**Hand-over note: visit to a farm-equipment rental firm**

They rent sprayers by the day to growers with terraces and small plots that a tractor can't reach. They want a folding, battery-powered quadcopter that sprays crops from a 6-litre tank. Renters change every few days and few read the manual. Machines come back dropped, muddy and half rinsed. It is a mid-priced product: the firm pays for parts that last, not for looks.

- Volume: 1,500 a year.
- Load: 6 litres of water-based mix, 6 kg.
- Folded, with the battery in: within 700 x 700 mm and 450 mm high, for their van shelves.
- Open, with the rotors turning: within their 1.8 x 1.4 m landing mat.
- Mass with battery and empty tank: 11 kg at most, so that one person can lift it.
- Battery: their existing pack, 44.4 V, 8 Ah, 280 A in bursts, 2.3 kg. Its case is 132 mm wide, 67 deep and 141 high. It goes in from above, plugs in as it goes down, and has two sprung latches low on one wide face.
- Hover at full weight: at least 6 minutes, with a fifth of the charge left.
- Spray: at least 4 litres a minute at 3 bar.
- Landing: three times the full weight on one side. It must also stand on a 15-degree slope.
- Set-up: one person, no tools, two minutes, and nothing loose to lose in the grass.
- Weather: spray mist, dust and rain, and a rinse with a garden hose every evening.
- Repair: a broken arm or propeller changed at the depot with hand tools within half an hour.
- The pilot needs a live forward picture, also at dusk.

Processes and suppliers are open.

## Design

## Loads from a careless renter

I budget 9.75 kg with battery and empty tank, so take-off is 15.75 kg and each rotor hovers at 15.75 x 9.81 / 4 = 38.6 N. The arms are sized for three times that, 116 N. A landing on one side gives 15.75 x 9.81 x 3 = 463 N.

## Choices that set the shape

| Choice | Taken | Rejected, and why |
|---|---|---|
| Folding | Arms swing flat, all the same way round: one across the nose, one across the tail, one along each side | Swinging down: arm and pod are 428 mm long and the arms lie 264 mm above ground. The legs grow by 164 mm and the height reaches 568 mm |
| Rotor | 594 mm swept | 457 mm: 1.3 times the hover power, so 5.9 minutes. 711 mm: two side by side take 1,422 mm before any gap |
| Arm lock | Threaded sleeve over two half shells | Hinge pin with a side catch: the pin's ears take all the bending |
| Tank | In the middle, liquid about 10 mm ahead of centre; the battery behind it puts the empty machine's balance 23 mm aft | Liquid 100 mm ahead of centre: the balance shifts 6 x 123 / 15.75 = 47 mm as it empties, against 6 x 33 / 15.75 = 13 mm |
| Frame | Two moulded tubs joined by aluminium beams | One moulding 348 mm long: a cracked corner scraps the whole frame |

## Lifting 15.75 kg for six minutes

The four discs cover 4 x π x 0.297² = 1.11 m², which gives an ideal hover power of about 1.2 kW. With blade, motor and controller losses I expect 2.2 kW, or 50 A. Four fifths of 8 Ah then lasts 0.8 x 8 / 50 x 60 = 7.7 minutes.

| Each rotor | Needs | Has |
|---|---|---|
| Torque in hover, 4,000 rpm | 2,200 x 0.85 / 4 / 419 = 1.1 N·m | 1.6 N·m continuous |
| Torque in bursts | scales with thrust | 3 N·m, about 105 N of thrust |
| Current in bursts | 55 A | 80 A controller |

The motor drives the hub directly. Its 10 mm shaft runs in two 6800 bearings. The lower one takes the thrust and the upper one slides on a wave spring. The blades pivot 26 mm from the shaft and fold to pins at 93 degrees, so nobody takes them off for transport. The rotors lean inward by 4 degrees, which costs 3 mm, so neighbouring discs clear each other by 661 - 594 - 3 = 64 mm.

## An arm that folds and has to carry 116 N

The arm is a woven carbon tube, 30 mm outside and 28 mm inside. Where it leaves the lock the moment is 116 N x 332 mm = 38.5 N·m. Over a section modulus of 639 mm³ that is 60 MPa, against about 500 MPa for woven carbon in compression.

At the hinge the moment is 116 x 394 mm = 45.7 N·m. A pin alone, in ears 35.5 mm apart, would load each ear with 1.29 kN. So one half shell is fixed to the hinge stub and the other to the arm's root lug, and an M40 x 4 sleeve screws over both. Its cone wedges the shells onto the tube. Just before the tube, the stub's nylon half shell taken alone sees 45.7 N·m over about 1,080 mm³, or 42 MPa. Its fatigue life, warm and damp, has to be worked out and tested before release. The sleeve is off the thread after 5.5 turns and then slides along the tube, where it stays captive.

Folded, each tube snaps into a claw. The last part of each arm's swing passes the place where a neighbour's pod lies folded, so all four are swung out about halfway first. Nothing in the design enforces that order, so the arms need a label that shows it, which isn't in the model yet. The rental firm has still to say whether it will also show each renter.

## Hinges bolted to metal

Each hinge stub lies between a tub's deck and a die-cast leg socket. Four M4 bolts pass through both nylon parts and thread into the socket. Steel sleeves carry their clamping load, so creep in the nylon doesn't loosen them. The sockets also screw to the side beams and hold the skids.

The skids stand 348 mm apart with 276 mm flat on the ground. The battery sits 99 mm behind the middle and moves the mass centre back by about 2.3 x 99 / 9.75 = 23 mm when the tank is empty. Even with the mass centre taken at arm height, the machine then tips at atan((138 - 23) / 264), about 23 degrees.

## Spray line

The tank is blow-moulded, with 3 mm walls. Its shoulders rest on the side beams. Liquid runs through a strainer, pump, filter, valve and flow meter to a pair of nozzles on a rod under each motor. Eight size 015 tips pass 8 x 0.59 = 4.7 L/min at 3 bar, and the pump is rated at 5. A spray boom would need folding as well.

The arm hoses are 8 mm, reduced to 6 mm at the rods. Each bows under its hinge. A clip 205 mm along the arm grips it, so that the slack stays away from the rotor. A cock below the outlet drains the rinse water.

A strainer basket that only rests in the filler neck drops into the grass when the tank is tipped out. Clogged, and under a full tank held with the filler lowest, it carries up to 0.35 m of water: 3.4 kPa on 41 cm², or 14 N. So four tongues on the basket snap into a groove in the neck. Each is 10 mm wide, 1 mm thick and 6.3 mm long, and must bend 0.6 mm to let go. In PP of 1,300 MPa that takes 3 x 1,300 x 0.83 x 0.6 / 6.3³ = 7.8 N, so the four hold 31 N at room temperature, even without friction. Warm PP is softer and blown necks vary, so the hold has to be tested hot in the widest neck. To clean the basket, the depot pulls it out with a hook through its slots.

## One dry bay

Distribution board, flight controller and radio share the front tub's sump. A hood on a foam gasket shuts it, and every lead enters through a rubber seal. The motor leads run inside the tubes and hinges, and the rear ones continue in the side beams. Four motors draw 220 A in bursts, against 250 A for the battery socket and 280 A for the pack. A camera with lamps hangs under the nose.

## Materials and processes at 1,500 a year

| Pieces | Material | Process, and what it asks |
|---|---|---|
| Tubs, hinge stubs, claws, rod mounts, blades | PA6-GF30 | Injection moulded; even walls, draft |
| Locking sleeves | PA6-GF30 | Moulded, thread cut afterwards, which saves an unscrewing core |
| Canopies, hood | ASA | Injection moulded |
| Tank | HDPE | Blow moulded; blended corners, filler neck grooved afterwards |
| Tank caps, tether, strainer basket | PP | Injection moulded, cap threads cut; side cores between the basket's rim and its barbs |
| Root lugs, leg sockets, motor bases, clamp caps, bells | A380 | Die cast, fits and threads machined where needed |
| Side beams | 6063-T6 | Sawn and milled section |
| Skids | 6063-T6 | Bent tube |
| Divider, battery shelf, ties, brackets | 5052-H32, 1.9 mm | Laser cut, folded where needed |
| Hub plates; ferrules, stator carriers | 6061-T6 | Milled; turned |
| Motor shafts | Stainless 420 | Turned, hardened, ground |
| Lead seals; gaskets | EPDM; EPDM or foam | Moulded; die cut |

Stators, magnet rings, bearings, pump, valve, nozzles, carbon tubes, avionics and fasteners are bought.

## Assembly and depot repair

Beams and divider come first, then the tubs with their stubs, then skids, claws, battery shelf and ties. Board, avionics and hood follow. The tank drops in from above. The arms arrive with motors and nozzles fitted and go on with one pin each. Canopies, propellers and battery come last.

To change an arm, the depot takes off the front canopy and hood, unplugs the motor lead, pulls the hose from its push-fit and removes the pin. For a rear arm the lead is also drawn out through the side beam, and the rear left arm's pin lies under the rear canopy, which then comes off too. Two screws release a hub cap, and with it both blades.

## Check against the brief

| Target | Verdict |
|---|---|
| 6 litres | To be tested with a measured fill |
| Folded 700 x 700 x 450 mm | Met: about 630 x 590 x 404 mm |
| Open 1.8 x 1.4 m | Met: 1.56 x 1.25 m |
| 11 kg | Not shown: 9.75 kg is budgeted, and 10.3 kg, a heavier estimate, leaves only 6 %; to be weighed |
| Their battery | The case fits with 0.4 mm a side; the places of plug and latches are assumed, and have to be measured on a pack |
| 6 minutes | 7.7 worked out; to be tested |
| 4 L/min at 3 bar | 4.7 through the tips; hose losses, and the pump's flow against them, to be tested |
| 3 g on one side | Skid tube 117 MPa with a stone under its middle, against 170 MPa yield; sockets and bolts to be worked out, whole load path to be tested |
| 15-degree slope | Met: about 23 degrees, tank empty |
| Two minutes, no tools | To be timed |
| Nothing loose | Not fully shown: sleeves stay on the tubes, blades on the hubs, the filler cap on a cord. The strainer basket snaps into the filler neck, with 31 N against 14 N when cool; hot, to be tested |
| Mist, dust, rain, hose | To be tested |
| Dropped, muddy, half rinsed | Not shown; needs drop tests, and trials with mud and dried mix |
| Half-hour repair | To be timed |
| Live picture at dusk | Camera, lamps and video link fitted; to be tested |
| Mid price | Not costed; parts and tooling to be priced at 1,500 a year |

Nothing warns the pilot of a sleeve left loose, and an arm that folds in flight brings the machine down on whoever is below. This need is missed. Before release each lock needs a switch that keeps all motors from starting until its sleeve is screwed home over both half shells, as it also screws onto a folded arm's one. Two things have to be worked out: a place on the hinge stub where only a sleeve screwed home trips the switch, also with mud or wear in the thread, and a way for its wires into the bay, whose seals have no hole to spare. The model doesn't have these switches.

Three weak spots stay open. The level sensor's lead arches over the tank and is the highest, most exposed point; it needs a guard. The claws' jaws strain about 1.3 % at every snap and need a cycle test, and more length if they crack. And a quadcopter that loses one motor comes down: the firm must be asked whether it can keep people out from under it, or needs more rotors.

design.py (build123d, millimetres) builds the pieces and their assembly, and ends with product, the parts list, where each made piece names the folder of its shop programs. Its other words: bodies: what moves as one, the first standing still; joins: how the copies of a body hold; joints: a tree, each at 0 in the pose drawn; stops: copies that meet at the end of a range; followers: pushed along until they touch; cables: drawn only; order: each copy with the way it comes from, and how far; show: about six seconds of the product at work; limbs: a latch, tab or flap that bends as part of its piece; yearly: how many are made in a year; spec: the ratings, loads, sizes and flows of such a product; drives: what moves each axis; tools: tool points with their payload; balances: it walks, flies, swims or balances. Part 1 of 4:

FILE: design.py
"""Folding spraying quadcopter: 6 litres, four arms that fold like a pinwheel, twin nozzles under each rotor."""

import functools
import math

from build123d import *

# The nose points to -y. Pieces of the body have their origin on the aircraft's upright axis, at the height of the arms.

# Airframe
ARM_HEIGHT = 264
MOTOR_X, MOTOR_Y = 330.5, 484  # arms open
ARM_ANGLE, ARM_LENGTH = 59, 394
SIDE_FOLD, END_FOLD = 141, 112  # swing of the arms that lie along the sides, and across nose and tail
POD_TILT = 4  # the rotors lean in
DRAFT = 1
TUBE_D, TUBE_BORE, TUBE_START, TUBE_END = 30, 28, 1, 355

# Hinge: x along the open arm, y toward the side that it folds to
PIN_OFFSET, PIN_D = 24, 6
SHELL_BORE, SHELL_D, SHELL_TIP, SHELL_CONE, SHELL_GAP = 30.1, 35.6, 62, 8, 0.6
LOCK_D, LOCK_PITCH, LOCK_FROM, LOCK_TO = 40, 4, 30, 46  # M40 x 4
STUB_BACK, STUB_FACE, STUB_HALF, STUB_HIGH, EAR_THICK, EAR_R = -48, -9, 16, 20, 4.5, 8.5
STUB_BOLTS = [(x, y) for x in (-42, -20) for y in (-11, 11)]
LIMITER_D, LIMITER_BORE, LIMITER_SEAT, LIMITER_GRIP = 6, 4.4, 5.95, 8  # metal sleeves that take the bolts' load off the nylon, and dowel the stubs to the tubs
LEAD_WAY, LEAD_HOLE = 12, 17  # width of the cable way, and its mouth, which passes an XT60 plug
KNUCKLE_D, LUG_NECK, LUG_SCREWS, LUG_SEAT = 14.6, 8.7, (13, 19.5), 18.2
FERRULE_D, FERRULE_BORE, FERRULE_LENGTH = TUBE_BORE - 0.1, 20, 26
SLEEVE_START, SLEEVE_LENGTH, SLEEVE_D, SLEEVE_TRAVEL = 24, 44, 45, 40
SLEEVE_TURNS = [0, 4.25, 0, 4.25]
PAD_FROM, PAD_LENGTH, PAD_WIDTH = 2.5, 29, 30

# Tubs
WALL, RIB = 3, 2.2
DECK_HALF, DECK_CORNER, DECK_NOSE, DECK_NOSE_HALF = 134.3, 161, 174, 96
DECK_TOP, RIB_TOP, RIM_TOP, SUMP_FLOOR = STUB_HIGH + WALL, 29, 31, -24
SUMP_HALF, SUMP_NOSE = 84, 160
FRONT_EDGE, REAR_EDGE = 95, 88
BAY_HALF, BAY_BACK = 69.2, 135.2
SOCKET_Y, SOCKET_HOLES = 145, (-20, 20)
FRONT_SEATS, REAR_SEATS = (113, 155), (93.8, 150)  # the posts that the canopies stand on
BOSS_D, INSERT_D = 8.4, 4
CAMERA_HOLES, CAMERA_SEAT, NOSE_ANTENNA = [(-20, -110), (20, -110)], SUMP_FLOOR - 4, (-70, -148)
REAR_WINDOW_Y, GUIDE_Y, GUIDE_PLAY = 109, 119, 0.4  # the rear sump's cable windows, and the ribs that guide the battery

# Sealed bay in the front tub
HOOD_SEAT, HOOD_FOAM, HOOD_Z, HOOD_TOP = 32, 3, 34, 56  # the sump's rim squeezes a foam gasket from 3 to 2
HOOD_WALL, HOOD_FLANGE, HOOD_LEAN, HOOD_VENT = 2, 2.5, 15.5, (0, -140)
HOOD_SCREWS = [(x, y) for x in (-90, 90) for y in (-104, -146)]
MOTOR_LEAD, MOTOR_CORE, BATTERY_CORE, PUMP_LEAD, SENSOR_LEAD, SMALL_LEAD, PAIR, COAX, PHASE_LEAD = 7, 3.4, 5.6, 4, 3.4, 3, 2, 1.8, 2.6
SIDE_SEAL, SIDE_SEAL_Y, SIDE_SEAL_Z, SEAL_SQUEEZE = (33, 11), -105, 1.5, 0.45
SEAL_LEVELS = (13, 4.5, -3, -10)  # front motor, rear motor, and the battery's cores or the aerials' leads
FLOOR_SEAL, FLOOR_SEAL_AT = (12, 19), (71.5, -116)
FLOOR_LEADS = {"pump": (-2.6, -5.5, PUMP_LEAD), "camera": (-2.6, 0, SMALL_LEAD), "valve": (-2.6, 5.5, SMALL_LEAD), "meter": (2.6, -5.5, SMALL_LEAD), "video": (2.6, 0, SMALL_LEAD), "sensor": (2.6, 5.5, SENSOR_LEAD)}
BOARD_Y, BOARD_Z, BOARD_SIZE, BOARD_THICK = -124.5, -14, (124, 50), 2
BOARD_HOLES = [(x, y) for x in (-40, 40) for y in (-20, 20)]
BOARD_PLUGS = {"front left": (52, -17.5), "rear left": (52, -5), "rear right": (-52, -5), "front right": (-52, -17.5), "pump": (35, 4), "module": (-2.5, -21), "camera": (26, 14.5), "valve": (17, 20.5), "signals": (-18, -21.6)}
THROTTLE_PLUGS = {"front left": (33, -17), "rear left": (33, -10), "rear right": (-33, -10), "front right": (-33, -17), "pump": (35, 11.5)}
TERMINALS, TERMINAL_HOLE = {"plus": (-2, -3), "minus": (-17, 11.5)}, 6.4  # the minus core is too short to reach plus

# Cross ties
TIE_FROM, TIE_TO, TIE_HALF, TIE_SCREWS = 138.5, 160, 107.5, [(93, 144), (102.5, 144)]
TEE_AT, TEE_HALF, TEE_EYE = (84, 172), 6.6, 8.5

# Side beams
BEAM_X, BEAM_WIDTH, BEAM_HEIGHT, BEAM_SIDE, BEAM_FLANGE = 129, 20, 32, 3, 4.5
BEAM_HALF, BEAM_MITRE, BEAM_TOP = 110, 47, 12
BEAM_SCREWS, BEAM_INSET = (102, 72), 2
BEAM_SLOTS, BEAM_SLOT_W, BEAM_SLOT_Z = ((-72, 3), (27, 88)), 3.5, 4
LEAD_SLOT, LEAD_Z = (79.5, 96.5, 22), -4  # from, to and height of the cable slots in the inner wall, and their middle
DIVIDER_SCREW_Y, DIVIDER_SCREW_Z = 72, (-11, 3)

# Claws
CLAW_THICK, CLAW_MOUTH, CLAW_R, CLAW_SCREW_Z, CLAW_FOOT = 12, 27.4, 17.9, (-11, 3), 3.5
JAW_ROOT, JAW_INSIDE, JAW_SLIT = 14, 15.2, 2
SIDE_CLAW_Y, END_CLAW_X, CLAW_PAD = 123, 66, SUMP_NOSE + 0.6

# Skids
SKID_D, SKID_WALL, SKID_BEND = 20, 1.5, 42
SKID_TOP, SKID_CORNER = (124, 139, -STUB_HIGH - 3), (174, 190, SKID_D / 2 - ARM_HEIGHT)
SOCKET_PLATE, SOCKET_D, SOCKET_BORE, SOCKET_LENGTH, SOCKET_FLOOR, SKID_BOLT = 6.5, 26.5, 20.24, 33, 10, 23
SIDE_ANTENNA = (146, 90)

# Canopies: corners of the profile (y, z) at the crease and at the side
CANOPY_WALL, CANOPY_HALF, EAVE = 2.2, 137, 2.5
FRONT_CREASE, REAR_CREASE, FRONT_PULL = 85, 95, 13.2
FRONT_PROFILES = [[(-88, 18), (-105.5, 85), (-195.5, 58, 17), (-189, 26.5)], [(-88, 18), (-98, 56), (-175, 44.5, 18), (-171, 25)]]
REAR_PROFILES = [[(84, 18.5), (85, 62), (153, 64), (199.6, 41, 6), (200, 26.5)], [(84, 18.5), (84.7, 46.5), (145, 46), (191, 33.5, 6), (191.1, 25.9)]]
FRONT_LATCH, REAR_LATCH, LATCH_LONG, LATCH_HIGH = (139, 29), (110, 24), 18, 2.6  # windows in the sides, which snap over barbs on the tubs
FRONT_SCREW, REAR_SCREWS = (-155, 28), [(-17, 166.5), (17, 166.5)]  # one through each side wall (y, z), and two through the plug's well
NOSE_CREASE = (41, 34)  # height of the line along the nose, at the crease and at the side
MAST, MAST_PEG = (98, 178, 63), (0, -9.5)
PLUG_WELL = (26, 174, 36)  # half width, back and floor of the well for the battery's plug

# Tank
TANK_WALL, TANK_R, TANK_BLEND = 3, 13, 4
TANK_HALF, TANK_SHOULDER, TANK_TOP, TANK_ENDS = 139, 53, 93, (-57, 55)
TANK_LOW_HALF, TANK_FRONT, TANK_BACK, TANK_KNEE, TANK_BOTTOM = 116, -84, 58, -88, -136
FILLER_TOP, FILLER_TILT, FILLER_NECK, FILLER_CAP_D, FILLER_BASE_D = (-161, 0, 114), 20, 78, 89, 90
SENSOR_X, SENSOR_NECK, SENSOR_TOP, SENSOR_CAP_D, VENT_AT, VENT_BOSS = 12, 38, 108, 46, (11.5, 7), 2.5
CAP_HIGH, TETHER_Z = 16, (-16.4, -29.6)
CORD_EYE, CAP_EYE_TURN, TETHER_CORD = 47.5, -18, 2.5  # the eyes on ring and cap, and the cord between them
DENT, DENT_R = (TANK_HALF + 3, -16, 10), 12  # the dent in the lower edge of each side
BEAD_Z, BEAD, TETHER_PLAY = -25, 0.9, 0.3  # the bead that the tether snaps over
NECK_PITCH, RIDGE, RIDGE_FLAT, RIDGE_FROM, RIDGE_TURNS = 4, 1.5, 0.7, -14, 1.5  # the necks' threads, z from the cap's top
CAP_PLAY, CAP_RELIEF, GROOVE_FLAT, GROOVE_FROM = 0.35, (-7.6, -3.7), 1.1, RIDGE_FROM + 0.4  # the grooves bear under the ridges
OUTLET_NECK, OUTLET_END = SENSOR_NECK, -153
CAP_TOP, GASKET_SHEET, FILLER_FOAM, GASKET, GASKET_WIDE = 2.5, 2, 2.4, 1.6, 4  # the gaskets free (rubber, foam) and squeezed
MOUTH = -CAP_TOP - GASKET
STRAINER_SEAT, STRAINER_SUNK = 74.6, 1.4
STRAINER_GROOVE = (73.8, -7.1, -9.4)  # diameter, top and bottom (from the basket's seat) of the groove that its tongues snap into
TANK_SCREWS, INSERT_COLLAR, INSERT_FLANGE = [(-92, -42), (92, -42)], 3, 18
TANK_BUFFERS, BUFFER = [(-55, -5), (55, -5)], (20, 12)  # rubber on the front tub, which takes a forward jolt off the inserts
VALVE_AT, VALVE_SCREWS, VALVE_DROP, PLUMBING_Y = (-35, -113), (-18, 18), 23, -99

# Battery bay
SHEET, BEND_R = 1.9, 2
DIVIDER_Y, DIVIDER_TOP, DIVIDER_BOTTOM = TANK_BACK + INSERT_COLLAR, 45, -52
SHELF_HALF, SHELF_Z, SHELF_BACK, SHELF_SCREWS = 55, -94, 134.6, [(-74, -42), (74, -42)]
BATTERY, BATTERY_Y, BATTERY_PAD = (132, 67, 141), 98.75, 3
SHELF_TAB = (40, 22)  # length and height of the tabs beside the battery
WINDOW_X, WINDOW_Z, WINDOW_HIGH = 26, -68, 18  # the shelf's windows, in which the battery latches
PUMP_Y, PUMP_FEET = 115, [(x, y) for x in (-30, 6) for y in (-22, 22)]
PUMP_SCREWS = [(-y, PUMP_Y + x) for x, y in PUMP_FEET]
STANDOFF = 35
TRAY_Z = BOARD_Z + BOARD_THICK + STANDOFF

# Motor pod: z along the rotor, x outward, origin where it meets the arm's axis
POD_D, BASE_TOP, BASE_BOTTOM, BASE_PAD, BASE_WALL = 68, 7, -17, -19, 2.5
CLAMP_END, CLAMP_CAP_END, CLAMP_D, CLAMP_SPLIT, CLAMP_SLIT, CLAMP_DRAFT = -74, -35.5, 35, 2.75, 2, 3.5
CLAMP_SCREWS = [(x, y) for x in (-68.5, -58.5) for y in (-19.5, 19.5)]
CLAMP_CLOSE = 0.2  # what the screws draw the cap down before its collars bear
POD_SCREWS = [TUBE_END + TUBE_START - x for x in LUG_SCREWS]  # through saddle and tube into a ferrule: they set the rotor upright
LENS_SIZE, LENS_Z, LAMP_WINDOW = (36, 14), -3.5, (30, 8.5)
CARRIER_D, CARRIER_Z, CARRIER_CIRCLE, POST_D, POST_TOP = 62.6, 4, 54, 26, 25
STATOR_D, STATOR_Z, STATOR_HIGH, STATOR_SLOTS, MAGNETS = 62, 11, 15, 24, 28
BEARING_BORE, BEARING_RACE, BEARING_D, BEARING_WIDE, BEARING_Z = 10, 12.9, 19, 5, (4, 20)  # 6800
RING_BORE, RING_FROM, RING_TO = 65.6, 8, 28.5
BELL_TOP, COVER_THICK, HUB_CIRCLE, SHAFT_HEAD = 32, 1.52, 19, 12
HUB_Z = BELL_TOP + COVER_THICK
HUB_LOW, HUB_HIGH, HUB_CONE, PIVOT, HUB_STOPS = 5.5, 3.5, 3, 26, [(x, y) for x in (-16.5, 16.5) for y in (-9, 9)]
BLADE_EYE, BLADE_ROOT, BUSH_D, BLADE_PITCH, BLADE_CONE = 20, 7.5, 8, 190, 1.5
WAVE_GAP, THRUST_WASHER = 0.7, 0.5  # a wave spring presses each root between two washers
ROOT_SEAT = WAVE_GAP + THRUST_WASHER
HUB_GAP, BLADE_Z = ROOT_SEAT + BLADE_ROOT + THRUST_WASHER, HUB_Z + HUB_LOW + ROOT_SEAT + BLADE_ROOT / 2
# along the blade from its pivot, chord ahead of and behind that line, thickness, thickness of the edges, share of the full pitch
BLADE_ROWS = [(5, 7, 7, 6, 5.8, 0), (15, 7, 7, 5.8, 5.2, 0), (27, 8.5, 11, 5.2, 3, 0.25), (45, 13, 21, 4.6, 1.3, 0.65), (72, 16, 29, 4.1, 1, 0.95), (110, 16, 28, 3.6, 1, 1),
              (160, 14, 23, 3, 1, 1), (210, 11.5, 17.5, 2.4, 1, 1), (248, 8.5, 12.5, 1.9, 1, 1), (264, 4, 10, 1.6, 1, 1), (271, -1.5, 8, 1.3, 1, 1)]
HUB_TURNS, BLADE_FOLD = [4, 101, 4, 96], 93

# Nozzle rod
FLANGE_D, FLANGE_THICK, FLANGE_CIRCLE, ROD_SLEEVE_D, ROD_SLEEVE_END = 33, 4, 26, 19.5, -54
ROD_D, ROD_BORE, ROD_TOP, ROD_END, HOSE_INLET = 14, 12, -25, -98, -63
COLLAR_TOP, VALVE_Z, VALVE_END, FORK_Z, FORK_ANGLE, FORK_LEG = -87, -110, -128, -139, 33, 24
KNOB_TURNS, REDUCER_AT, REDUCER_SLOPE = [0, 0, 180, 0], (-42, 0, -44), 18

# Hose clip, under each arm on the side that it folds to
CLIP_AT, CLIP_TURN, CLIP_REACH = 205, 45, 32  # along the arm between the claws' seats, angle from plumb, and from the tube's axis to the hose's
CLIP_BORE, CLIP_WIDE, CLIP_WALL, CLIP_POST, CLIP_SADDLE = 7.8, 8, 1.5, 4, (20, 14)  # the eye squeezes the 8 mm hose

ADD, CUT, KEEP = Mode.ADD, Mode.SUBTRACT, Mode.INTERSECT
ALONG_X = Plane((0, 0, 0), x_dir=(0, 1, 0), z_dir=(1, 0, 0))


def sin(degrees):
    return math.sin(math.radians(degrees))


def cos(degrees):
    return math.cos(math.radians(degrees))


def tan(degrees):
    return math.tan(math.radians(degrees))


def polar(d, count, start=0):
    """Places on a circle of diameter d."""
    return [(d / 2 * cos(start + k * 360 / count), d / 2 * sin(start + k * 360 / count)) for k in range(count)]


# The four corners, counted anticlockwise from the front left
ARM_FOOT = (MOTOR_X - ARM_LENGTH * cos(ARM_ANGLE), MOTOR_Y - ARM_LENGTH * sin(ARM_ANGLE))
CORNERS = [Pos(sx * ARM_FOOT[0], sy * ARM_FOOT[1]) * Rot(0, 0, angle) for sx, sy, angle in ((1, -1, -ARM_ANGLE), (1, 1, ARM_ANGLE), (-1, 1, 180 - ARM_ANGLE), (-1, -1, 180 + ARM_ANGLE))]
FOLDS = [SIDE_FOLD, END_FOLD, SIDE_FOLD, END_FOLD]
FOLDED = [corner * Pos(0, PIN_OFFSET) * Rot(0, 0, fold) * Pos(0, -PIN_OFFSET) for corner, fold in zip(CORNERS, FOLDS)]
FILLER = Pos(FILLER_TOP) * Rot(0, -FILLER_TILT, 0)  # the tops of the tank's three caps
SENSOR, OUTLET = Pos(SENSOR_X, 0, SENSOR_TOP - MOUTH), Pos(0, 0, OUTLET_END + MOUTH) * Rot(180, 0, 0)
NECKS = [(FILLER_NECK, FILLER), (SENSOR_NECK, SENSOR), (OUTLET_NECK, OUTLET)]
LEG_WAY = (Vector(SKID_CORNER) - Vector(SKID_TOP)).normalized()
LEG = Plane(SKID_TOP, x_dir=Vector(0, 1, 0).cross(LEG_WAY), z_dir=LEG_WAY)  # z down the rear left leg, x square to the skid's plane
TUBE_IN_POD = Plane((0, 0, 0), x_dir=(0, 1, 0), z_dir=(-cos(POD_TILT), 0, sin(POD_TILT)))  # z toward the hinge


def spot(place, x=0, y=0, z=0):
    """Where a point of a placed piece lies."""
    return (place * Pos(x, y, z)).position


# Sketches


def outline(points, r=0):
    """A flat face through the points, with corners of radius r; a point's third number is its own radius."""
    if sum(a[0] * b[1] - a[1] * b[0] for a, b in zip(points, [*points[1:], points[0]])) < 0:
        points = points[::-1]
    edges, corners = [], []
    for before, here, after in zip([points[-1], *points], points, [*points[1:], points[0]]):
        p, radius = Vector(here[:2]), here[2] if len(here) > 2 else r
        a, b = (Vector(before[:2]) - p).normalized(), (Vector(after[:2]) - p).normalized()
        half = a.get_angle(b) / 2
        corners.append((p + a * radius / tan(half), p + (a + b).normalized() * (radius / sin(half) - radius), p + b * radius / tan(half)) if radius else (p,))
    for here, after in zip(corners, [*corners[1:], corners[0]]):
        edges += [Edge.make_three_point_arc(*here)] * (len(here) > 1) if len(here) > 1 else []
        edges += [Edge.make_line(here[-1], after[0])] if (here[-1] - after[0]).length > 1e-6 else []
    return Face(Wire(edges))


def inset(points, by):
    """The same corners, with each side moved in by so much (one number, or one for each side)."""
    count = len(points)
    by = by if isinstance(by, (list, tuple)) else [by] * count
    hand = math.copysign(1, sum(a[0] * b[1] - a[1] * b[0] for a, b in zip(points, [*points[1:], points[0]])))
    ways = [(Vector(points[(k + 1) % count][:2]) - Vector(points[k][:2])).normalized() for k in range(count)]
    moved = []
    for k, point in enumerate(points):
        a, b = ways[k - 1], ways[k]
        p = Vector(point[:2]) + (b * by[k - 1] - a * by[k]) * hand / a.cross(b).Z
        moved.append((p.X, p.Y, *[max(r - by[k] * math.copysign(1, a.cross(b).Z * hand), 0.6) for r in point[2:]]))
    return moved


def oblong(x0, x1, y0, y1, r=0):
    return outline([(x0, y0), (x1, y0), (x1, y1), (x0, y1)], r)


def disc(d, x=0, y=0):
    return Face(Wire.make_circle(d / 2, Plane((x, y, 0))))


def slot(a, b, width):
    """A bar with round ends, from centre a to centre b."""
    a, b = Vector(a[:2] if isinstance(a, tuple) else (a.X, a.Y)), Vector(b[:2] if isinstance(b, tuple) else (b.X, b.Y))
    way = (b - a).normalized() * width / 2
    side = Vector(-way.Y, way.X)
    return outline([tuple(p)[:2] for p in (a - way - side, b + way - side, b + way + side, a - way + side)], width / 2)


# Features


def raised(sketch, z0, z1, mode=ADD, draft=0, at=Plane.XY):
    """Extrudes the sketch from z0 to z1 of that plane; with draft it narrows toward z1."""
    if not draft:
        return extrude(at.location * Pos(0, 0, z0) * sketch, amount=z1 - z0, dir=at.z_dir, mode=mode)
    solid = Solid.extrude_taper(sketch, (0, 0, abs(z1 - z0)), draft)
    return add(at.location * Pos(0, 0, z0) * (solid if z1 > z0 else solid.mirror(Plane.XY)), mode=mode)


def parted(sketch, low, middle, high, mode=ADD, draft=DRAFT, at=Plane.XY):
    """Extrudes the sketch both ways from a mould's parting, with draft."""
    raised(sketch, middle, low, mode, draft, at)
    raised(sketch, middle, high, mode, draft, at)


def turned(profile, mode=ADD, at=Plane.XY):
    """Revolves the profile (radius, z) about that plane's z."""
    return revolve(at.location * Plane.XZ.location * outline(profile), Axis(at.origin, at.z_dir), mode=mode)


def pegs(d, places, z0, z1, mode=ADD, draft=0, at=Plane.XY):
    """Round bosses or holes of diameter d at z0; with draft they narrow toward z1."""
    length, made = abs(z1 - z0), []
    for x, y in places:
        foot = Plane(at.from_local_coords((x, y, z0)), x_dir=at.x_dir, z_dir=at.z_dir * math.copysign(1, z1 - z0))
        made.append(Solid.make_cone(d / 2, d / 2 - length * tan(draft), length, foot) if draft else Solid.make_cylinder(d / 2, length, foot))
    return add(made, mode=mode)


def rod(d, z0, z1, mode=ADD, draft=0, at=Plane.XY):
    return pegs(d, [(0, 0)], z0, z1, mode, draft, at)


def block(x0, x1, y0, y1, z0, z1, mode=ADD):
    return add(Solid.make_box(x1 - x0, y1 - y0, z1 - z0, Plane((x0, y0, z0))), mode=mode)


def coil(root, crest, flat, z, turns):
    """The turns of a right-hand thread with 60 degree flanks, from z on the +x side, as solids of half a turn."""
    half = flat / 2 + (crest - root) * tan(30)
    section = Plane.XZ.location * outline([(root, -half), (crest, -flat / 2), (crest, flat / 2), (root, half)])
    piece = Solid.sweep(section, Edge.make_helix(NECK_PITCH, NECK_PITCH / 2, crest), is_frenet=True)
    return [Pos(0, 0, z + k * NECK_PITCH / 2) * Rot(0, 0, k * 180) * piece for k in range(round(2 * turns))]


def facing(origin, way):
    """A plane at that point whose z runs that way."""
    return Plane(origin, z_dir=way)


ALONG_Y = Plane((0, 0, 0), x_dir=(0, 0, 1), z_dir=(0, 1, 0))  # sketch x is z, sketch y is x
FRONT_VIEW = Plane.XZ  # sketch x is x, sketch y is z, and its z runs to the nose


# Canopies


def canopy_section(profiles, crease, x, wall=0.0):
    """The canopy's profile at x; with a wall, that of its room, which is open below."""
    share = (abs(x) - crease) / (CANOPY_HALF - crease)
    points = [tuple(u + (v - u) * share for u, v in zip(a, b)) for a, b in zip(*profiles)]
    if wall:
        points = inset(points, [wall, *[wall * 1.1] * (len(points) - 3), wall, -3])
    return ALONG_X.offset(x).location * outline(points)


def canopy_body(profiles, crease, wall=0.0):
    """A roof with a flat middle and two falling sides; with a wall, the room under it."""
    edge = CANOPY_HALF + EAVE
    with BuildPart() as body:
        loft([canopy_section(profiles, crease, x, wall) for x in (-edge, -crease, crease, edge)], ruled=True)
        for side in (-1, 1) if wall else ():
            split(bisect_by=Plane((side * (CANOPY_HALF - wall), 0, profiles[0][0][1]), z_dir=(-side, 0, -tan(DRAFT))))
    return body.part


def under_eaves(profiles):
    return inset(profiles[1], [-4, *[CANOPY_WALL * 1.3] * (len(profiles[1]) - 3), CANOPY_WALL * 1.1, -6])


def canopy_sides(profiles, y, z):
    """Sets both side walls back under the eaves, and cuts their latch windows."""
    for side in (-1, 1):
        raised(outline(under_eaves(profiles)), side * CANOPY_HALF, side * (CANOPY_HALF + 2 * EAVE), CUT, at=ALONG_X)
        raised(slot((y - LATCH_LONG / 2, z), (y + LATCH_LONG / 2, z), LATCH_HIGH), side * (CANOPY_HALF + 1), side * (CANOPY_HALF - 4), CUT, at=ALONG_X)


def crease_section(x):
    """The fine groove along the nose, at x."""
    z = NOSE_CREASE[0] + (NOSE_CREASE[1] - NOSE_CREASE[0]) * (abs(x) - FRONT_CREASE) / (CANOPY_HALF - FRONT_CREASE)
    y = (canopy_section(FRONT_PROFILES, FRONT_CREASE, x) & Edge.make_line((x, -300, z), (x, 0, z))).bounding_box().min.Y
    return ALONG_X.offset(x).location * outline([(y + 0.2, z), (y - 1, z + 1.4), (y - 1, z - 1.4)])


@functools.cache
def make_front_canopy(raw=False):
    stations = [FRONT_CREASE + (CANOPY_HALF + EAVE - FRONT_CREASE) * n / 4 for n in range(5)]
    with BuildPart() as canopy:
        add(canopy_body(FRONT_PROFILES, FRONT_CREASE))
        add(canopy_body(FRONT_PROFILES, FRONT_CREASE, CANOPY_WALL), mode=CUT)
        canopy_sides(FRONT_PROFILES, -FRONT_LATCH[0], FRONT_LATCH[1])
        loft([crease_section(x) for x in (*[-x for x in stations[::-1]], *stations)], ruled=True, mode=CUT)
        for side in () if raw else (-1, 1):
            pegs(3.4, [FRONT_SCREW], side * (CANOPY_HALF + 1), side * (CANOPY_HALF - 3), CUT, at=ALONG_X)
    return canopy.part


def rear_canopy_body(wall=0.0):
    """The rear canopy as a solid, with its mast and the notch for the battery; with a wall, its room."""
    x, y, top = MAST
    half, back, floor = PLUG_WELL
    gap = 0.5 + CANOPY_WALL - wall
    with BuildPart() as body:
        add(canopy_body(REAR_PROFILES, REAR_CREASE, wall))
        pegs(37 - 2 * wall, [(x, y)], 31, top - wall, draft=8)
        raised(oblong(gap - BAY_HALF - 1, BAY_HALF - gap + 1, 60, BAY_BACK - gap + 1, 2 + wall), 72, 10, CUT, DRAFT)
        raised(oblong(-half - wall, half + wall, 120, back + wall, 3 + wall), 72, floor - wall, CUT, DRAFT)
    return body.part


@functools.cache
def make_rear_canopy():
    with BuildPart() as canopy:
        add(rear_canopy_body())
        add(rear_canopy_body(CANOPY_WALL), mode=CUT)
        canopy_sides(REAR_PROFILES, *REAR_LATCH)
        pegs(10.3, [MAST[:2]], MAST[2] + 1, MAST[2] - 4, CUT)
        pegs(2.7, [(MAST[0] + MAST_PEG[0], MAST[1] + MAST_PEG[1])], MAST[2] + 1, MAST[2] - 4, CUT)  # for the peg that points the compass ahead
        raised(oblong(-15.5, 15.5, SOCKET_Y - 8, SOCKET_Y + 8.5, 3), PLUG_WELL[2] + 1, PLUG_WELL[2] - 4, CUT)
        pegs(3.6, REAR_SCREWS, PLUG_WELL[2] + 1, PLUG_WELL[2] - 4, CUT)
    return canopy.part


# Tank


def rounded_block(profile, front, back, bevels):
    """A body with round edges, fuller by the blend: the profile (x, z), drafted both ways from y = 0, between two ends and behind some bevels (point, outward normal)."""
    with BuildPart() as body:
        parted(outline(inset(profile, TANK_R)), -back + TANK_R, 0, -front - TANK_R, at=FRONT_VIEW)
        for point, normal in bevels:
            normal = Vector(normal).normalized()
            split(bisect_by=Plane(Vector(point) - normal * TANK_R, z_dir=-normal))
        offset(amount=TANK_R + TANK_BLEND, kind=Kind.ARC)
    return body.part


def collar(z):
    """The filler neck's radius under its thread."""
    return FILLER_NECK / 2 + RIDGE + 0.04 + (TETHER_Z[0] - z) * tan(0.6)


@functools.cache
def tank_body():
    """The tank as a solid, its three necks shut."""
    upper = [(-TANK_HALF, BEAM_TOP), (TANK_HALF, BEAM_TOP), (TANK_HALF, TANK_SHOULDER), (78, TANK_TOP), (-100, TANK_TOP), (-TANK_HALF, TANK_SHOULDER)]
    lower = [(-TANK_LOW_HALF, 44), (-TANK_LOW_HALF, TANK_KNEE), (-62, TANK_BOTTOM), (62, TANK_BOTTOM), (TANK_LOW_HALF, TANK_KNEE), (TANK_LOW_HALF, 44)]
    bevels = [((0, -30, TANK_TOP), (0, -1, 1.7)), ((0, 30, TANK_TOP), (0, 1, 1.3)), *[((side * TANK_HALF, TANK_ENDS[0], 0), (side, -1.5, 0)) for side in (-1, 1)]]
    neck, base = FILLER_NECK / 2, FILLER_BASE_D / 2
    with BuildPart() as body:
        add(rounded_block(upper, TANK_FRONT + 4, TANK_ENDS[1], bevels))
        add(rounded_block(lower, TANK_FRONT, TANK_BACK, [((0, TANK_FRONT, 20), (0, -1, 1)), ((0, TANK_BACK, 20), (0, 1, 1))]))
        turned(inset([(0, MOUTH), (neck, MOUTH), (neck, -16.6), (collar(-19), -19), (collar(-30), -30), (base, -34, 6), (base, -74, 18), (22, -94, 10), (0, -94)], [*[-TANK_BLEND] * 8, 0]), at=Plane(FILLER))
        pegs(SENSOR_NECK + 2 * TANK_BLEND, [(SENSOR_X, 0)], TANK_TOP - 10, SENSOR_TOP + TANK_BLEND)
        rod(OUTLET_NECK + 2 * TANK_BLEND, TANK_BOTTOM + 10, OUTLET_END - TANK_BLEND)
        offset(amount=-TANK_BLEND, kind=Kind.ARC)  # to size, with blends in all inside corners
    return body.part


VALVE_HOLES = [(VALVE_AT[0] + x, VALVE_AT[1]) for x in VALVE_SCREWS]


def dents(r, mode):
    x, y, z = DENT
    add([Pos(side * x, y, z) * Solid.make_sphere(r) for side in (-1, 1)], mode=mode)


@functools.cache
def tank_form():
    """The same with the necks' threads and the tether's bead: the mould's room."""
    with BuildPart() as form:
        add(tank_body())
        dents(DENT_R, CUT)
        for neck, cap in NECKS:
            add([cap * piece for piece in coil(neck / 2 - 0.3, neck / 2 + RIDGE, RIDGE_FLAT, RIDGE_FROM, RIDGE_TURNS)])
        foot = collar(BEAD_Z)
        turned([(foot - 0.5, BEAD_Z), (foot + BEAD, BEAD_Z), (foot + BEAD, BEAD_Z + 0.6), (foot - 0.5, BEAD_Z + 4)], at=Plane(FILLER))
    return form.part


@functools.cache
def make_tank():
    with BuildPart() as room:
        add(offset(tank_body(), -TANK_WALL, kind=Kind.ARC, mode=Mode.PRIVATE))
        dents(DENT_R + TANK_WALL, CUT)
    with BuildPart() as tank:
        add(tank_form())
        add(room.part, mode=CUT)
        for neck, cap in NECKS:
            rod(neck - 2 * TANK_WALL, MOUTH + 1, MOUTH - TANK_WALL - 1, CUT, at=Plane(cap))
        rod(STRAINER_SEAT, MOUTH + 1, MOUTH - STRAINER_SUNK, CUT, at=Plane(FILLER))
        groove, top, bottom = STRAINER_GROOVE
        rod(groove, MOUTH - STRAINER_SUNK + top, MOUTH - STRAINER_SUNK + bottom, CUT, at=Plane(FILLER))
        pegs(6, TANK_SCREWS, -TANK_BACK - 1, -TANK_BACK + 5, CUT, at=FRONT_VIEW)  # for blind inserts
        pegs(6, VALVE_HOLES, -TANK_FRONT + 1, -TANK_FRONT - 5, CUT, at=FRONT_VIEW)
    return tank.part


def groove_root(neck):
    return neck / 2 + RIDGE + 0.4


def screw_cap(neck, outside, raw):
    """A cap that stands on its rim, its top at z = 0."""
    # The thread is cut after moulding, as the moulds have no unscrewing core
    bore = neck / 2 + CAP_PLAY
    turned([(0, 0), (outside / 2 - CAP_HIGH * tan(DRAFT), 0, 1.5), (outside / 2, -CAP_HIGH), (bore + (CAP_HIGH - CAP_TOP) * tan(0.55), -CAP_HIGH), (bore, -CAP_TOP), (0, -CAP_TOP)])
    if not raw:
        rod(2 * groove_root(neck) + 0.2, *CAP_RELIEF, CUT)
        for piece in coil(neck / 2 - 0.2, groove_root(neck), GROOVE_FLAT, GROOVE_FROM - NECK_PITCH, 3):
            add(piece, mode=CUT)


def cord_eye(z, root, turn=0):
    """An eye for the tether's cord, on the -x side or so far round."""
    at = Plane(Rot(0, 0, turn))
    raised(outline([(-root, 4.5), (-CORD_EYE - 3.6, 3.4, 3), (-CORD_EYE - 3.6, -3.4, 3), (-root, -4.5)]), z, z + 2.5, draft=DRAFT, at=at)
    pegs(TETHER_CORD + 0.5, [(-CORD_EYE, 0)], z, z + 2.5, CUT, at=at)


@functools.cache
def make_filler_cap(raw=False):
    with BuildPart() as cap:
        screw_cap(FILLER_NECK, FILLER_CAP_D, raw)
        pegs(44, polar(FILLER_CAP_D + 44 - 3.6, 10), 1, -13, CUT, DRAFT)  # finger scallops
        cord_eye(-CAP_HIGH, FILLER_CAP_D / 2 - 3, CAP_EYE_TURN)
    return cap.part


TETHER_SLOT = slot((-14, -22), (-2, -22), 4)


@functools.cache
def make_cap_tether():
    """The ring under the filler cap, to which a cord ties the cap; it snaps over a bead on the neck's collar, and turns with the cap."""
    top, bottom = TETHER_Z
    bore, step = collar(top), collar(BEAD_Z) + BEAD + TETHER_PLAY
    with BuildPart() as ring:
        turned([(step + 0.1, top), (bore + 2.6, top), (bore + 2.8, bottom), (collar(bottom) + TETHER_PLAY, bottom), (step - BEAD, BEAD_Z), (step, BEAD_Z)])
        cord_eye(bottom, bore + 2)
        raised(TETHER_SLOT, 30, 50, CUT, at=FRONT_VIEW)
    return ring.part


@functools.cache
def make_sensor_cap(raw=False):
    with BuildPart() as cap:
        screw_cap(SENSOR_NECK, SENSOR_CAP_D, raw)
        rod(8.2, 1, -4, CUT)
        pegs(9.4, [VENT_AT], -1, VENT_BOSS, draft=DRAFT)
        pegs(3.8, [VENT_AT], VENT_BOSS, -CAP_TOP - 0.1, CUT, 0.6)
        if not raw:
            pegs(5, [VENT_AT], VENT_BOSS, -4, CUT)
    return cap.part


@functools.cache
def make_outlet_cap(raw=False):
    with BuildPart() as cap:
        screw_cap(OUTLET_NECK, SENSOR_CAP_D, raw)
        rod(13.2, 1, -4, CUT)
    return cap.part


def gasket_d(neck):
    """A little over the cap's bore, in which it stays."""
    return neck + 2 * CAP_PLAY + 0.5


def gasket(neck, thick):
    with BuildPart() as ring:
        rod(gasket_d(neck), 0, thick)
        rod(neck - 2 * GASKET_WIDE, 0, thick, CUT)
    return ring.part


@functools.cache
def make_filler_gasket():  # closed-cell EPDM foam, which a hand seats
    return gasket(FILLER_NECK, FILLER_FOAM)


@functools.cache
def make_neck_gasket():
    return gasket(SENSOR_NECK, GASKET_SHEET)


# Skids

SKID_SEAT = Vector(SKID_TOP) + LEG_WAY * SOCKET_FLOOR


@functools.cache
def make_skid():
    """The left skid."""
    corners = [(p.X, side * p.Y, p.Z) for p, side in ((SKID_SEAT, 1), (Vector(SKID_CORNER), 1), (Vector(SKID_CORNER), -1), (SKID_SEAT, -1))]
    with BuildPart() as skid:
        with BuildLine() as path:
            FilletPolyline(*corners, radius=SKID_BEND)
        with BuildSketch(LEG.offset(SOCKET_FLOOR)):
            Circle(SKID_D / 2)
            Circle(SKID_D / 2 - SKID_WALL, mode=CUT)
        sweep(path=path.line)
        bolt = LEG.from_local_coords((0, 0, SKID_BOLT))
        for side in (-1, 1):
            rod(4.2, -15, 15, CUT, at=facing((bolt.X, side * bolt.Y, bolt.Z), LEG.x_dir))
    return skid.part


# Propeller blades: x from the pivot to the tip, the leading edge toward +y on the anticlockwise one


def blade_point(row, share, lift):
    """A point of a blade's section: that share of the chord behind the leading edge, and so far over the mean line."""
    x, ahead, behind, _, _, full = row
    angle = full * math.degrees(math.atan(BLADE_PITCH / (2 * math.pi * (x + PIVOT))))
    y = ahead - share * (ahead + behind)
    camber = full * 0.14 * (ahead + behind) * share * (1 - share)
    return Vector(x, y, y * tan(angle) + camber + lift + max(x - BLADE_ROWS[1][0], 0) * tan(BLADE_CONE))


def blade_section(row):
    thick, edge = row[3:5]
    form = [(0, 0), (0.05, 0.5), (0.15, 0.86), (0.32, 1), (0.55, 0.82), (0.8, 0.42), (1, 0)]
    upper, lower = ([blade_point(row, share, side * (edge + (thick - edge) * full) / 2) for share, full in form] for side in (1, -1))
    steps = [share for share, _ in form]
    return Face(Wire([Edge.make_spline(upper, parameters=steps), Edge.make_line(upper[-1], lower[-1]), Edge.make_spline(lower, parameters=steps), Edge.make_line(lower[0], upper[0])]))


@functools.cache
def make_blade_ccw():
    with BuildPart() as blade:
        loft([blade_section(row) for row in BLADE_ROWS])
        parted(disc(BLADE_EYE), -BLADE_ROOT / 2, 0, BLADE_ROOT / 2)
        rod(BUSH_D + 0.2, -5, 5, CUT)
        for side in (-1, 1):  # cored where the neck meets the eye
            raised(slot((7.2, 0), (11, 0), 2.8), side * BLADE_ROOT / 2, side * 1.2, CUT, DRAFT)
    return blade.part


@functools.cache
def make_blade_cw():
    with BuildPart() as blade:
        add(mirror(make_blade_ccw(), Plane.XZ, mode=Mode.PRIVATE))
    return blade.part


# Tubs: both are drawn as the front one lies; the rear one is turned round in the assembly

END_CLAW_SLANT, SIDE_CLAW_SLANT = 180 - ARM_ANGLE - END_FOLD, 90 + ARM_ANGLE - SIDE_FOLD
CLAW_SCREW_AHEAD = CLAW_THICK + 12
END_CLAW_SCREW_X, SIDE_CLAW_SCREW_Y = END_CLAW_X - CLAW_SCREW_AHEAD, SIDE_CLAW_Y - CLAW_SCREW_AHEAD
TUB_SCREWS = [(side * (BEAM_X - BEAM_INSET), -BEAM_SCREWS[0]) for side in (-1, 1)]
BAY_NOTCH = [(-BAY_HALF, -REAR_EDGE), (-BAY_HALF, -BAY_BACK, 4), (BAY_HALF, -BAY_BACK, 4), (BAY_HALF, -REAR_EDGE)]
BOARD_POSTS = [(x, BOARD_Y + y) for x, y in BOARD_HOLES]


def on_deck(x, y):
    """Where that point of the hinge lies at the front left and front right corners."""
    return [tuple(spot(CORNERS[k], x, y))[:2] for k in (0, 3)]


def claw_wall(z):
    """How thick the tub is under the end claw."""
    return CLAW_PAD - SUMP_NOSE + WALL - 0.2 + (HOOD_SEAT - z + 2) * tan(DRAFT)


def window(size, y, z, r):
    """A cable window of that height and width in a sump's side wall, seen along x."""
    return oblong(y - size[1] / 2, y + size[1] / 2, z - size[0] / 2, z + size[0] / 2, r)


def in_sump_wall(side, y, z):
    """The place of a seal or grommet in that window: x up, z out."""
    return Plane((side * (SUMP_HALF - WALL - (STUB_HIGH - z) * tan(DRAFT)), y, z), x_dir=(side * sin(DRAFT), 0, cos(DRAFT)), z_dir=(side * cos(DRAFT), 0, -sin(DRAFT))).location


def insert_bosses(places, foot, top):
    pegs(BOSS_D, places, foot - 1, top, draft=DRAFT)
    pegs(INSERT_D, places, top + 1, foot, CUT)


BEAM_WINDOW = (LEAD_SLOT[2], LEAD_SLOT[1] - LEAD_SLOT[0])
FRONT_WINDOW, REAR_WINDOW = window(SIDE_SEAL, SIDE_SEAL_Y, SIDE_SEAL_Z, 4), window(BEAM_WINDOW, -REAR_WINDOW_Y, LEAD_Z, 5)
CANOPY_BOSS, WELL_SEAT = DECK_HALF + 0.3, PLUG_WELL[2] - CANOPY_WALL  # the faces that the canopies are screwed to


def tub(edge, latch, seats, roof, cable_window, rim, bay=False):
    """A sump between two ribbed decks, under which the hinge stubs and the side beams are bolted; four posts reach up to the canopy's roof"""
    notch = BAY_NOTCH * bay
    deck = [(DECK_HALF, -edge, 4), (DECK_HALF, -DECK_CORNER, 5), (DECK_NOSE_HALF, -DECK_NOSE, 8), (-DECK_NOSE_HALF, -DECK_NOSE, 8), (-DECK_HALF, -DECK_CORNER, 5), (-DECK_HALF, -edge, 4), *notch]
    sump = [(SUMP_HALF, -edge), (SUMP_HALF, -SUMP_NOSE, 8), (-SUMP_HALF, -SUMP_NOSE, 8), (-SUMP_HALF, -edge), *notch]
    bolts = [place for bolt in STUB_BOLTS for place in on_deck(*bolt)]
    with BuildPart() as ribs:
        for k in (0, 3):
            side = 1 if k == 0 else -1
            for y in (-11, 11):
                raised(oblong(-62, 6 if y * side > 0 else 2, y - RIB / 2, y + RIB / 2), DECK_TOP - 1, RIB_TOP, draft=DRAFT, at=Plane(CORNERS[k]))
            for x in (-42, -20, 2):
                raised(oblong(x - RIB / 2, x + RIB / 2, -60 if side > 0 else -40, 40 if side > 0 else 60) if x < 0 else oblong(x - RIB / 2, x + RIB / 2, -12, 12), DECK_TOP - 1, RIB_TOP, draft=DRAFT, at=Plane(CORNERS[k]))
        raised(outline(inset(deck, 1.2)), 0, 40, KEEP)
    with BuildPart() as posts:
        for side in (-1, 1):
            for y in seats:
                raised(oblong(*sorted((side * (DECK_HALF - 3.4), side * (DECK_HALF - 0.3))), -y - 3, -y + 3, 0.8), DECK_TOP - 1, 60, draft=0.6)
        add(roof, mode=KEEP)
    with BuildPart() as part:
        raised(outline(deck), STUB_HIGH, RIM_TOP, draft=DRAFT)
        raised(outline(inset(deck, RIB)), RIM_TOP, DECK_TOP, CUT, DRAFT)
        raised(outline(sump), STUB_HIGH, SUMP_FLOOR, draft=DRAFT)
        raised(outline(inset(sump, [0.4, 0.4, 0.4, *[1] * (len(sump) - 3)])), DECK_TOP - 1, rim, draft=DRAFT)
        add([ribs.part, posts.part])
        raised(outline(inset(sump, WALL - 0.2)), HOOD_SEAT, SUMP_FLOOR + WALL, CUT, DRAFT)
        pegs(11, bolts, DECK_TOP - 1, RIB_TOP, draft=DRAFT)
        block(END_CLAW_SCREW_X - 5.5, END_CLAW_X, -CLAW_PAD, -SUMP_NOSE + 1.5, -17, STUB_HIGH + 1)
        pegs(LIMITER_SEAT, bolts, STUB_HIGH - 1, RIM_TOP, CUT)
        pegs(LIMITER_SEAT, TUB_SCREWS, STUB_HIGH - 1, DECK_TOP + 0.1, CUT)
        pegs(11, on_deck(0, PIN_OFFSET)[1:], STUB_HIGH - 1, RIM_TOP, CUT)
        pegs(3.4, [(z, END_CLAW_SCREW_X) for z in CLAW_SCREW_Z], -CLAW_PAD - 1, -SUMP_NOSE + 5, CUT, at=ALONG_Y)
        pegs(9.7, TUB_SCREWS, RIM_TOP, DECK_TOP, CUT, DRAFT)
        y, z = latch
        for side in (-1, 1):
            sill = z - LATCH_HIGH / 2
            barb = [(-1, sill - 0.8), (-0.55, sill - 0.8), (1.1, sill + 0.85), (1.1, sill + 1.15), (-0.6, sill + LATCH_HIGH + 0.4), (-1, sill + LATCH_HIGH + 0.4)]  # 45 degrees below, so that a hand pulls the canopy off
            raised(outline([(side * (DECK_HALF + u), v) for u, v in barb]), y - LATCH_LONG / 2, y + LATCH_LONG / 2, at=FRONT_VIEW)
            raised(cable_window, side * (SUMP_HALF + 1), side * (SUMP_HALF - WALL - 2), CUT, at=ALONG_X)
    return part.part


@functools.cache
def make_front_tub():
    """Its sump is the sealed bay: every opening has a seal, and the camera's screws end in blind bosses."""
    floor, (y, z), (wide, long) = SUMP_FLOOR + WALL, FRONT_SCREW, FLOOR_SEAL
    with BuildPart() as part:
        add(tub(FRONT_EDGE, FRONT_LATCH, FRONT_SEATS, canopy_body(FRONT_PROFILES, FRONT_CREASE, CANOPY_WALL), FRONT_WINDOW, HOOD_SEAT))
        for x in (BOARD_HOLES[0][0], 0, BOARD_HOLES[-1][0]):
            raised(oblong(x - RIB / 2, x + RIB / 2, -SUMP_NOSE + 2, -FRONT_EDGE - 2), floor - 1, floor + 3.5, draft=DRAFT)
        raised(oblong(-SUMP_HALF + 2, SUMP_HALF - 2, -132 - RIB / 2, -132 + RIB / 2), floor - 1, floor + 3.4, draft=DRAFT)
        insert_bosses(BOARD_POSTS, floor, BOARD_Z)
        insert_bosses(HOOD_SCREWS, DECK_TOP, HOOD_Z)
        pegs(BOSS_D, CAMERA_HOLES, SUMP_FLOOR + 1, CAMERA_SEAT, draft=DRAFT)
        pegs(INSERT_D, CAMERA_HOLES, CAMERA_SEAT - 1, SUMP_FLOOR + 1, CUT)
        pegs(6.5, [NOSE_ANTENNA], SUMP_FLOOR - 1, floor + 1, CUT)
        raised(Pos(FLOOR_SEAL_AT) * oblong(-wide / 2, wide / 2, -long / 2, long / 2, 3), SUMP_FLOOR - 1, floor + 1, CUT)
        for side in (-1, 1):
            raised(oblong(*sorted((side * (CANOPY_BOSS - 8), side * (CANOPY_BOSS + 0.1))), y - 4.2, y + 4.2, 0.8), STUB_HIGH, z + 4.2, draft=0.6)
            pegs(INSERT_D, [FRONT_SCREW], side * (CANOPY_BOSS + 1), side * (CANOPY_BOSS - 6.2), CUT, at=ALONG_X)
    return part.part


@functools.cache
def make_rear_tub():
    posts = [(x, -SOCKET_Y) for x in SOCKET_HOLES]
    with BuildPart() as part:
        add(tub(REAR_EDGE, REAR_LATCH, REAR_SEATS, Rot(0, 0, 180) * canopy_body(REAR_PROFILES, REAR_CREASE, CANOPY_WALL), REAR_WINDOW, RIB_TOP + 0.5, bay=True))
        for x in SOCKET_HOLES:
            raised(oblong(x - 1.5, x + 1.5, -SOCKET_Y, -BAY_BACK - 1.5), SUMP_FLOOR + 1, RIB_TOP - 2, draft=0.5)
        pegs(9.4, posts, SUMP_FLOOR + 1, RIB_TOP, draft=0.6)
        for end, toward in ((SUMP_FLOOR, 1), (RIB_TOP, -1)):
            pegs(INSERT_D, posts, end, end + toward * 4.5, CUT)
            pegs(3.9, posts, end + toward * 4.5, 2.5, CUT, 0.7)
        insert_bosses([(x, -y) for x, y in REAR_SCREWS], DECK_TOP, WELL_SEAT)
        for side in (-1, 1):
            raised(oblong(*sorted((side * (BATTERY[0] / 2 + GUIDE_PLAY), side * (BAY_HALF + 1.5))), -GUIDE_Y - 1.5, -GUIDE_Y + 1.5, 0.8), STUB_HIGH, SUMP_FLOOR, draft=0.5)
        pegs(4, [(side * NOSE_ANTENNA[0], NOSE_ANTENNA[1]) for side in (-1, 1)], SUMP_FLOOR - 1, SUMP_FLOOR + WALL + 1, CUT)  # drains
    return part.part


# Hood and seals of the bay

BAY_PLAN = [(SUMP_HALF, -FRONT_EDGE - 0.6, 3), (SUMP_HALF, -SUMP_NOSE, 8), (-SUMP_HALF, -SUMP_NOSE, 8), (-SUMP_HALF, -FRONT_EDGE - 0.6, 3)]
GASKET_EDGES = inset(BAY_PLAN, [-1, -1, -1, -0.6]), inset(BAY_PLAN, [4.2, 4.2, 4.2, 3.6])


def hood_body(wall=0.0):
    """The hood as a solid, whose back leans with the canopy's; with a wall, its room."""
    high, foot = HOOD_TOP - wall - HOOD_Z, inset(BAY_PLAN, wall)
    roof = [(*moved[:2], corner[2]) for moved, corner in zip(inset(foot, [*[high * tan(2)] * 3, high * tan(HOOD_LEAN)]), foot)]
    with BuildPart() as body:
        loft([Pos(0, 0, HOOD_Z) * outline(foot), Pos(0, 0, HOOD_Z + high) * outline(roof)], ruled=True)
        fillet(body.edges().group_by(Axis.Z)[-1], 2.8 - wall)
    return body.part


@functools.cache
def make_hood():
    with BuildPart() as hood:
        add(hood_body())
        raised(outline(inset(BAY_PLAN, [-2.5, -2.5, -2.5, 0.8])), HOOD_Z, HOOD_Z + HOOD_FLANGE, draft=DRAFT)
        for x, y in HOOD_SCREWS:
            raised(slot((x, y), (math.copysign(SUMP_HALF, x), y), BOSS_D), HOOD_Z, HOOD_Z + HOOD_FLANGE, draft=DRAFT)
        add(hood_body(HOOD_WALL), mode=CUT)
        pegs(3.6, HOOD_SCREWS, HOOD_Z, HOOD_Z + HOOD_FLANGE, CUT)
        pegs(5, [HOOD_VENT], HOOD_TOP, HOOD_TOP - HOOD_WALL, CUT)  # under a membrane, for the barometer
    return hood.part


@functools.cache
def make_hood_gasket():
    with BuildPart() as frame:
        raised(outline(GASKET_EDGES[0]), HOOD_Z - HOOD_FOAM, HOOD_Z)
        raised(outline(GASKET_EDGES[1]), HOOD_Z - HOOD_FOAM, HOOD_Z, CUT)
    return frame.part


def lead_seal(size, r, holes):
    """A rubber plug with two lips, which its window squeezes onto the leads (x, y, d)."""
    # Each hole is slit to the edge with a knife, so that the leads go in with their plugs on
    edge = lambda more: oblong(-size[0] / 2 - more, size[0] / 2 + more, -size[1] / 2 - more, size[1] / 2 + more, r + more)
    with BuildPart() as seal:
        raised(edge(SEAL_SQUEEZE), 0, WALL)
        raised(edge(1.2), WALL, WALL + 1.2)
        raised(edge(0.8), -1.2, 0)
        for x, y, d in holes:
            pegs(d, [(x, y)], -1.2, WALL + 1.2, CUT)
    return seal.part


def side_seal(*leads):
    return lead_seal(SIDE_SEAL, 4, [(z - SIDE_SEAL_Z, 0, d) for z, d in zip(SEAL_LEVELS, (MOTOR_LEAD, MOTOR_LEAD, *leads))])


@functools.cache
def make_left_seal():
    return side_seal(SMALL_LEAD, COAX)


@functools.cache
def make_right_seal():
    return side_seal(BATTERY_CORE, BATTERY_CORE)


@functools.cache
def make_floor_seal():
    return lead_seal(FLOOR_SEAL, 3, FLOOR_LEADS.values())


@functools.cache
def make_stub_sleeve():
    bore, outside, length = LIMITER_BORE / 2, LIMITER_D / 2, RIB_TOP + STUB_HIGH
    with BuildPart() as sleeve:
        turned([(bore, 0), (outside - 0.2, 0), (outside, 0.4), (outside, length), (bore, length)])
    return sleeve.part


SPACER_FOOT = 11

TUB_SLEEVE_PROFILE = [(LIMITER_D / 2 - 0.2, DECK_TOP), (LIMITER_D / 2, DECK_TOP - 0.4), (LIMITER_D / 2, STUB_HIGH), (SPACER_FOOT / 2, STUB_HIGH), (SPACER_FOOT / 2, BEAM_TOP)]


@functools.cache
def make_tub_sleeve():
    """It stands on the beam, carries the deck on its shoulder, and takes the screw's load through it; z as in the body."""
    with BuildPart() as sleeve:
        turned([(LIMITER_BORE / 2, DECK_TOP), *TUB_SLEEVE_PROFILE, (LIMITER_BORE / 2, BEAM_TOP)])
    return sleeve.part


# Side beam: y along it, the outer wall toward +x, z as in the body

BEAM_BOTTOM = BEAM_TOP - BEAM_HEIGHT


@functools.cache
def make_side_beam():
    half, lean = BEAM_WIDTH / 2, BEAM_WIDTH / 2 * tan(BEAM_MITRE)
    with BuildPart() as beam:
        raised(outline([(-half, -BEAM_HALF + lean), (half, -BEAM_HALF - lean), (half, BEAM_HALF + lean), (-half, BEAM_HALF - lean)]), BEAM_BOTTOM, BEAM_TOP)
        block(-half + BEAM_SIDE, half - BEAM_SIDE, -150, 150, BEAM_BOTTOM + BEAM_FLANGE, BEAM_TOP - BEAM_FLANGE, CUT)
        for start, end in BEAM_SLOTS:
            raised(slot((start, BEAM_SLOT_Z), (end, BEAM_SLOT_Z), BEAM_SLOT_W), half - BEAM_SIDE - 0.5, half + 1, CUT, at=ALONG_X)
        pegs(3, [(SIDE_CLAW_SCREW_Y, z) for z in CLAW_SCREW_Z], half - BEAM_SIDE - 0.5, half + 1, CUT, at=ALONG_X)
        for side in (-1, 1):
            start, end, high = LEAD_SLOT
            raised(oblong(*sorted((side * start, side * end)), LEAD_Z - high / 2, LEAD_Z + high / 2, 5), -half - 1, -half + BEAM_SIDE + 0.5, CUT, at=ALONG_X)
            pegs(3, [(side * DIVIDER_SCREW_Y, z) for z in DIVIDER_SCREW_Z], -half - 1, -half + BEAM_SIDE + 0.5, CUT, at=ALONG_X)
            pegs(4, [(0, side * y) for y in BEAM_SCREWS], BEAM_BOTTOM - 1, BEAM_BOTTOM + BEAM_FLANGE + 1, CUT)
            pegs(4, [(-BEAM_INSET, side * BEAM_SCREWS[0])], BEAM_TOP + 1, BEAM_TOP - BEAM_FLANGE - 1, CUT)
    return beam.part


# Leg sockets: each joins a hinge stub to a side beam and a cross tie from below, and takes one end of a skid

SOCKET_TAPS = [tuple(spot(CORNERS[1], x, y))[:2] for x, y in STUB_BOLTS] + TIE_SCREWS
SOCKET_CLEARS = [(BEAM_X, y) for y in BEAM_SCREWS]


def leg_socket(raw):
    """The one at the rear left corner, as cast or as drilled."""
    corners = [(*tuple(spot(CORNERS[1], x, y))[:2], r) for x, y, r in ((9, -14.5, 10), (9, 17, 9))]
    lobe = [(109, 148.3, 3), (98, 154, 6), (SUMP_HALF + 1, 154, 5), (SUMP_HALF + 1, 113.5, 7)]
    plan = [*corners, *lobe, (BEAM_X - 9.5, 92, 6), (BEAM_X - 9.5, 63, 7), (BEAM_X + 9.5, 63, 7), (BEAM_X + 9.5, SIDE_ANTENNA[1] - 13, 4), (SIDE_ANTENNA[0] + 9, SIDE_ANTENNA[1] - 7, 6), (SIDE_ANTENNA[0] + 9, SIDE_ANTENNA[1] + 7, 6), (BEAM_X + 9.5, SIDE_ANTENNA[1] + 19, 8)]
    with BuildPart() as socket:
        rod(SOCKET_D + 1.4, -8, SOCKET_LENGTH, draft=DRAFT, at=LEG)
        split(bisect_by=Plane((0, 0, -STUB_HIGH - 1), z_dir=(0, 0, -1)))
        raised(outline(plan), -STUB_HIGH, -STUB_HIGH - SOCKET_PLATE, draft=20)
        rod(SOCKET_BORE - 0.8, SOCKET_LENGTH + 0.1, SOCKET_FLOOR - 7.5, CUT, 1.5, LEG)
        if not raw:
            turned([(0, SOCKET_FLOOR - SOCKET_BORE / 2 * tan(31)), (SOCKET_BORE / 2, SOCKET_FLOOR), (SOCKET_BORE / 2, SOCKET_LENGTH + 1), (0, SOCKET_LENGTH + 1)], CUT, LEG)
            rod(4.2, -16, 16, CUT, at=facing(LEG.from_local_coords((0, 0, SKID_BOLT)), LEG.x_dir))
            pegs(4, SOCKET_TAPS, -STUB_HIGH + 1, -STUB_HIGH - SOCKET_PLATE - 2, CUT)
            pegs(4.5, SOCKET_CLEARS, -STUB_HIGH + 1, -STUB_HIGH - SOCKET_PLATE - 1, CUT)
            pegs(6.5, [SIDE_ANTENNA], -STUB_HIGH + 1, -STUB_HIGH - SOCKET_PLATE - 1, CUT)
    return socket.part


@functools.cache
def make_leg_socket_a(raw=False):
    return leg_socket(raw)


@functools.cache
def make_leg_socket_b(raw=False):
    with BuildPart() as socket:
        add(mirror(leg_socket(raw), Plane.XZ, mode=Mode.PRIVATE))
    return socket.part


# Claws: origin on the folded tube's axis, x away from the body, y up, z along the tube toward its hinge


def claw_seat(arm, point):
    """The place of the claw whose back stands at that point of the body, and its reach from there to the tube."""
    way = spot(arm, 1) - spot(arm)
    centre = spot(arm) + way * (Vector(point) - spot(arm)).dot(way)
    return Plane(centre, x_dir=centre - Vector(point), z_dir=-way).location, (centre - Vector(point)).length


SIDE_CLAW, SIDE_REACH = claw_seat(FOLDED[0], (BEAM_X + BEAM_WIDTH / 2, SIDE_CLAW_Y, 0))
END_CLAW, END_REACH = claw_seat(FOLDED[3], (END_CLAW_X, -CLAW_PAD, 0))


def claw_foot(reach, slant):
    """The plane that a claw stands on: x along the body toward the hinge, y down, z out of the body."""
    return Plane((-reach, 0, 0), x_dir=(sin(slant), 0, cos(slant)), z_dir=(cos(slant), 0, -sin(slant)))


def claw_top(reach):
    """The claw's face toward the hinge, which falls a little toward the jaws."""
    return Plane((-reach, 0, CLAW_THICK), x_dir=(cos(0.7), 0, -sin(0.7)), z_dir=(sin(0.7), 0, cos(0.7)))
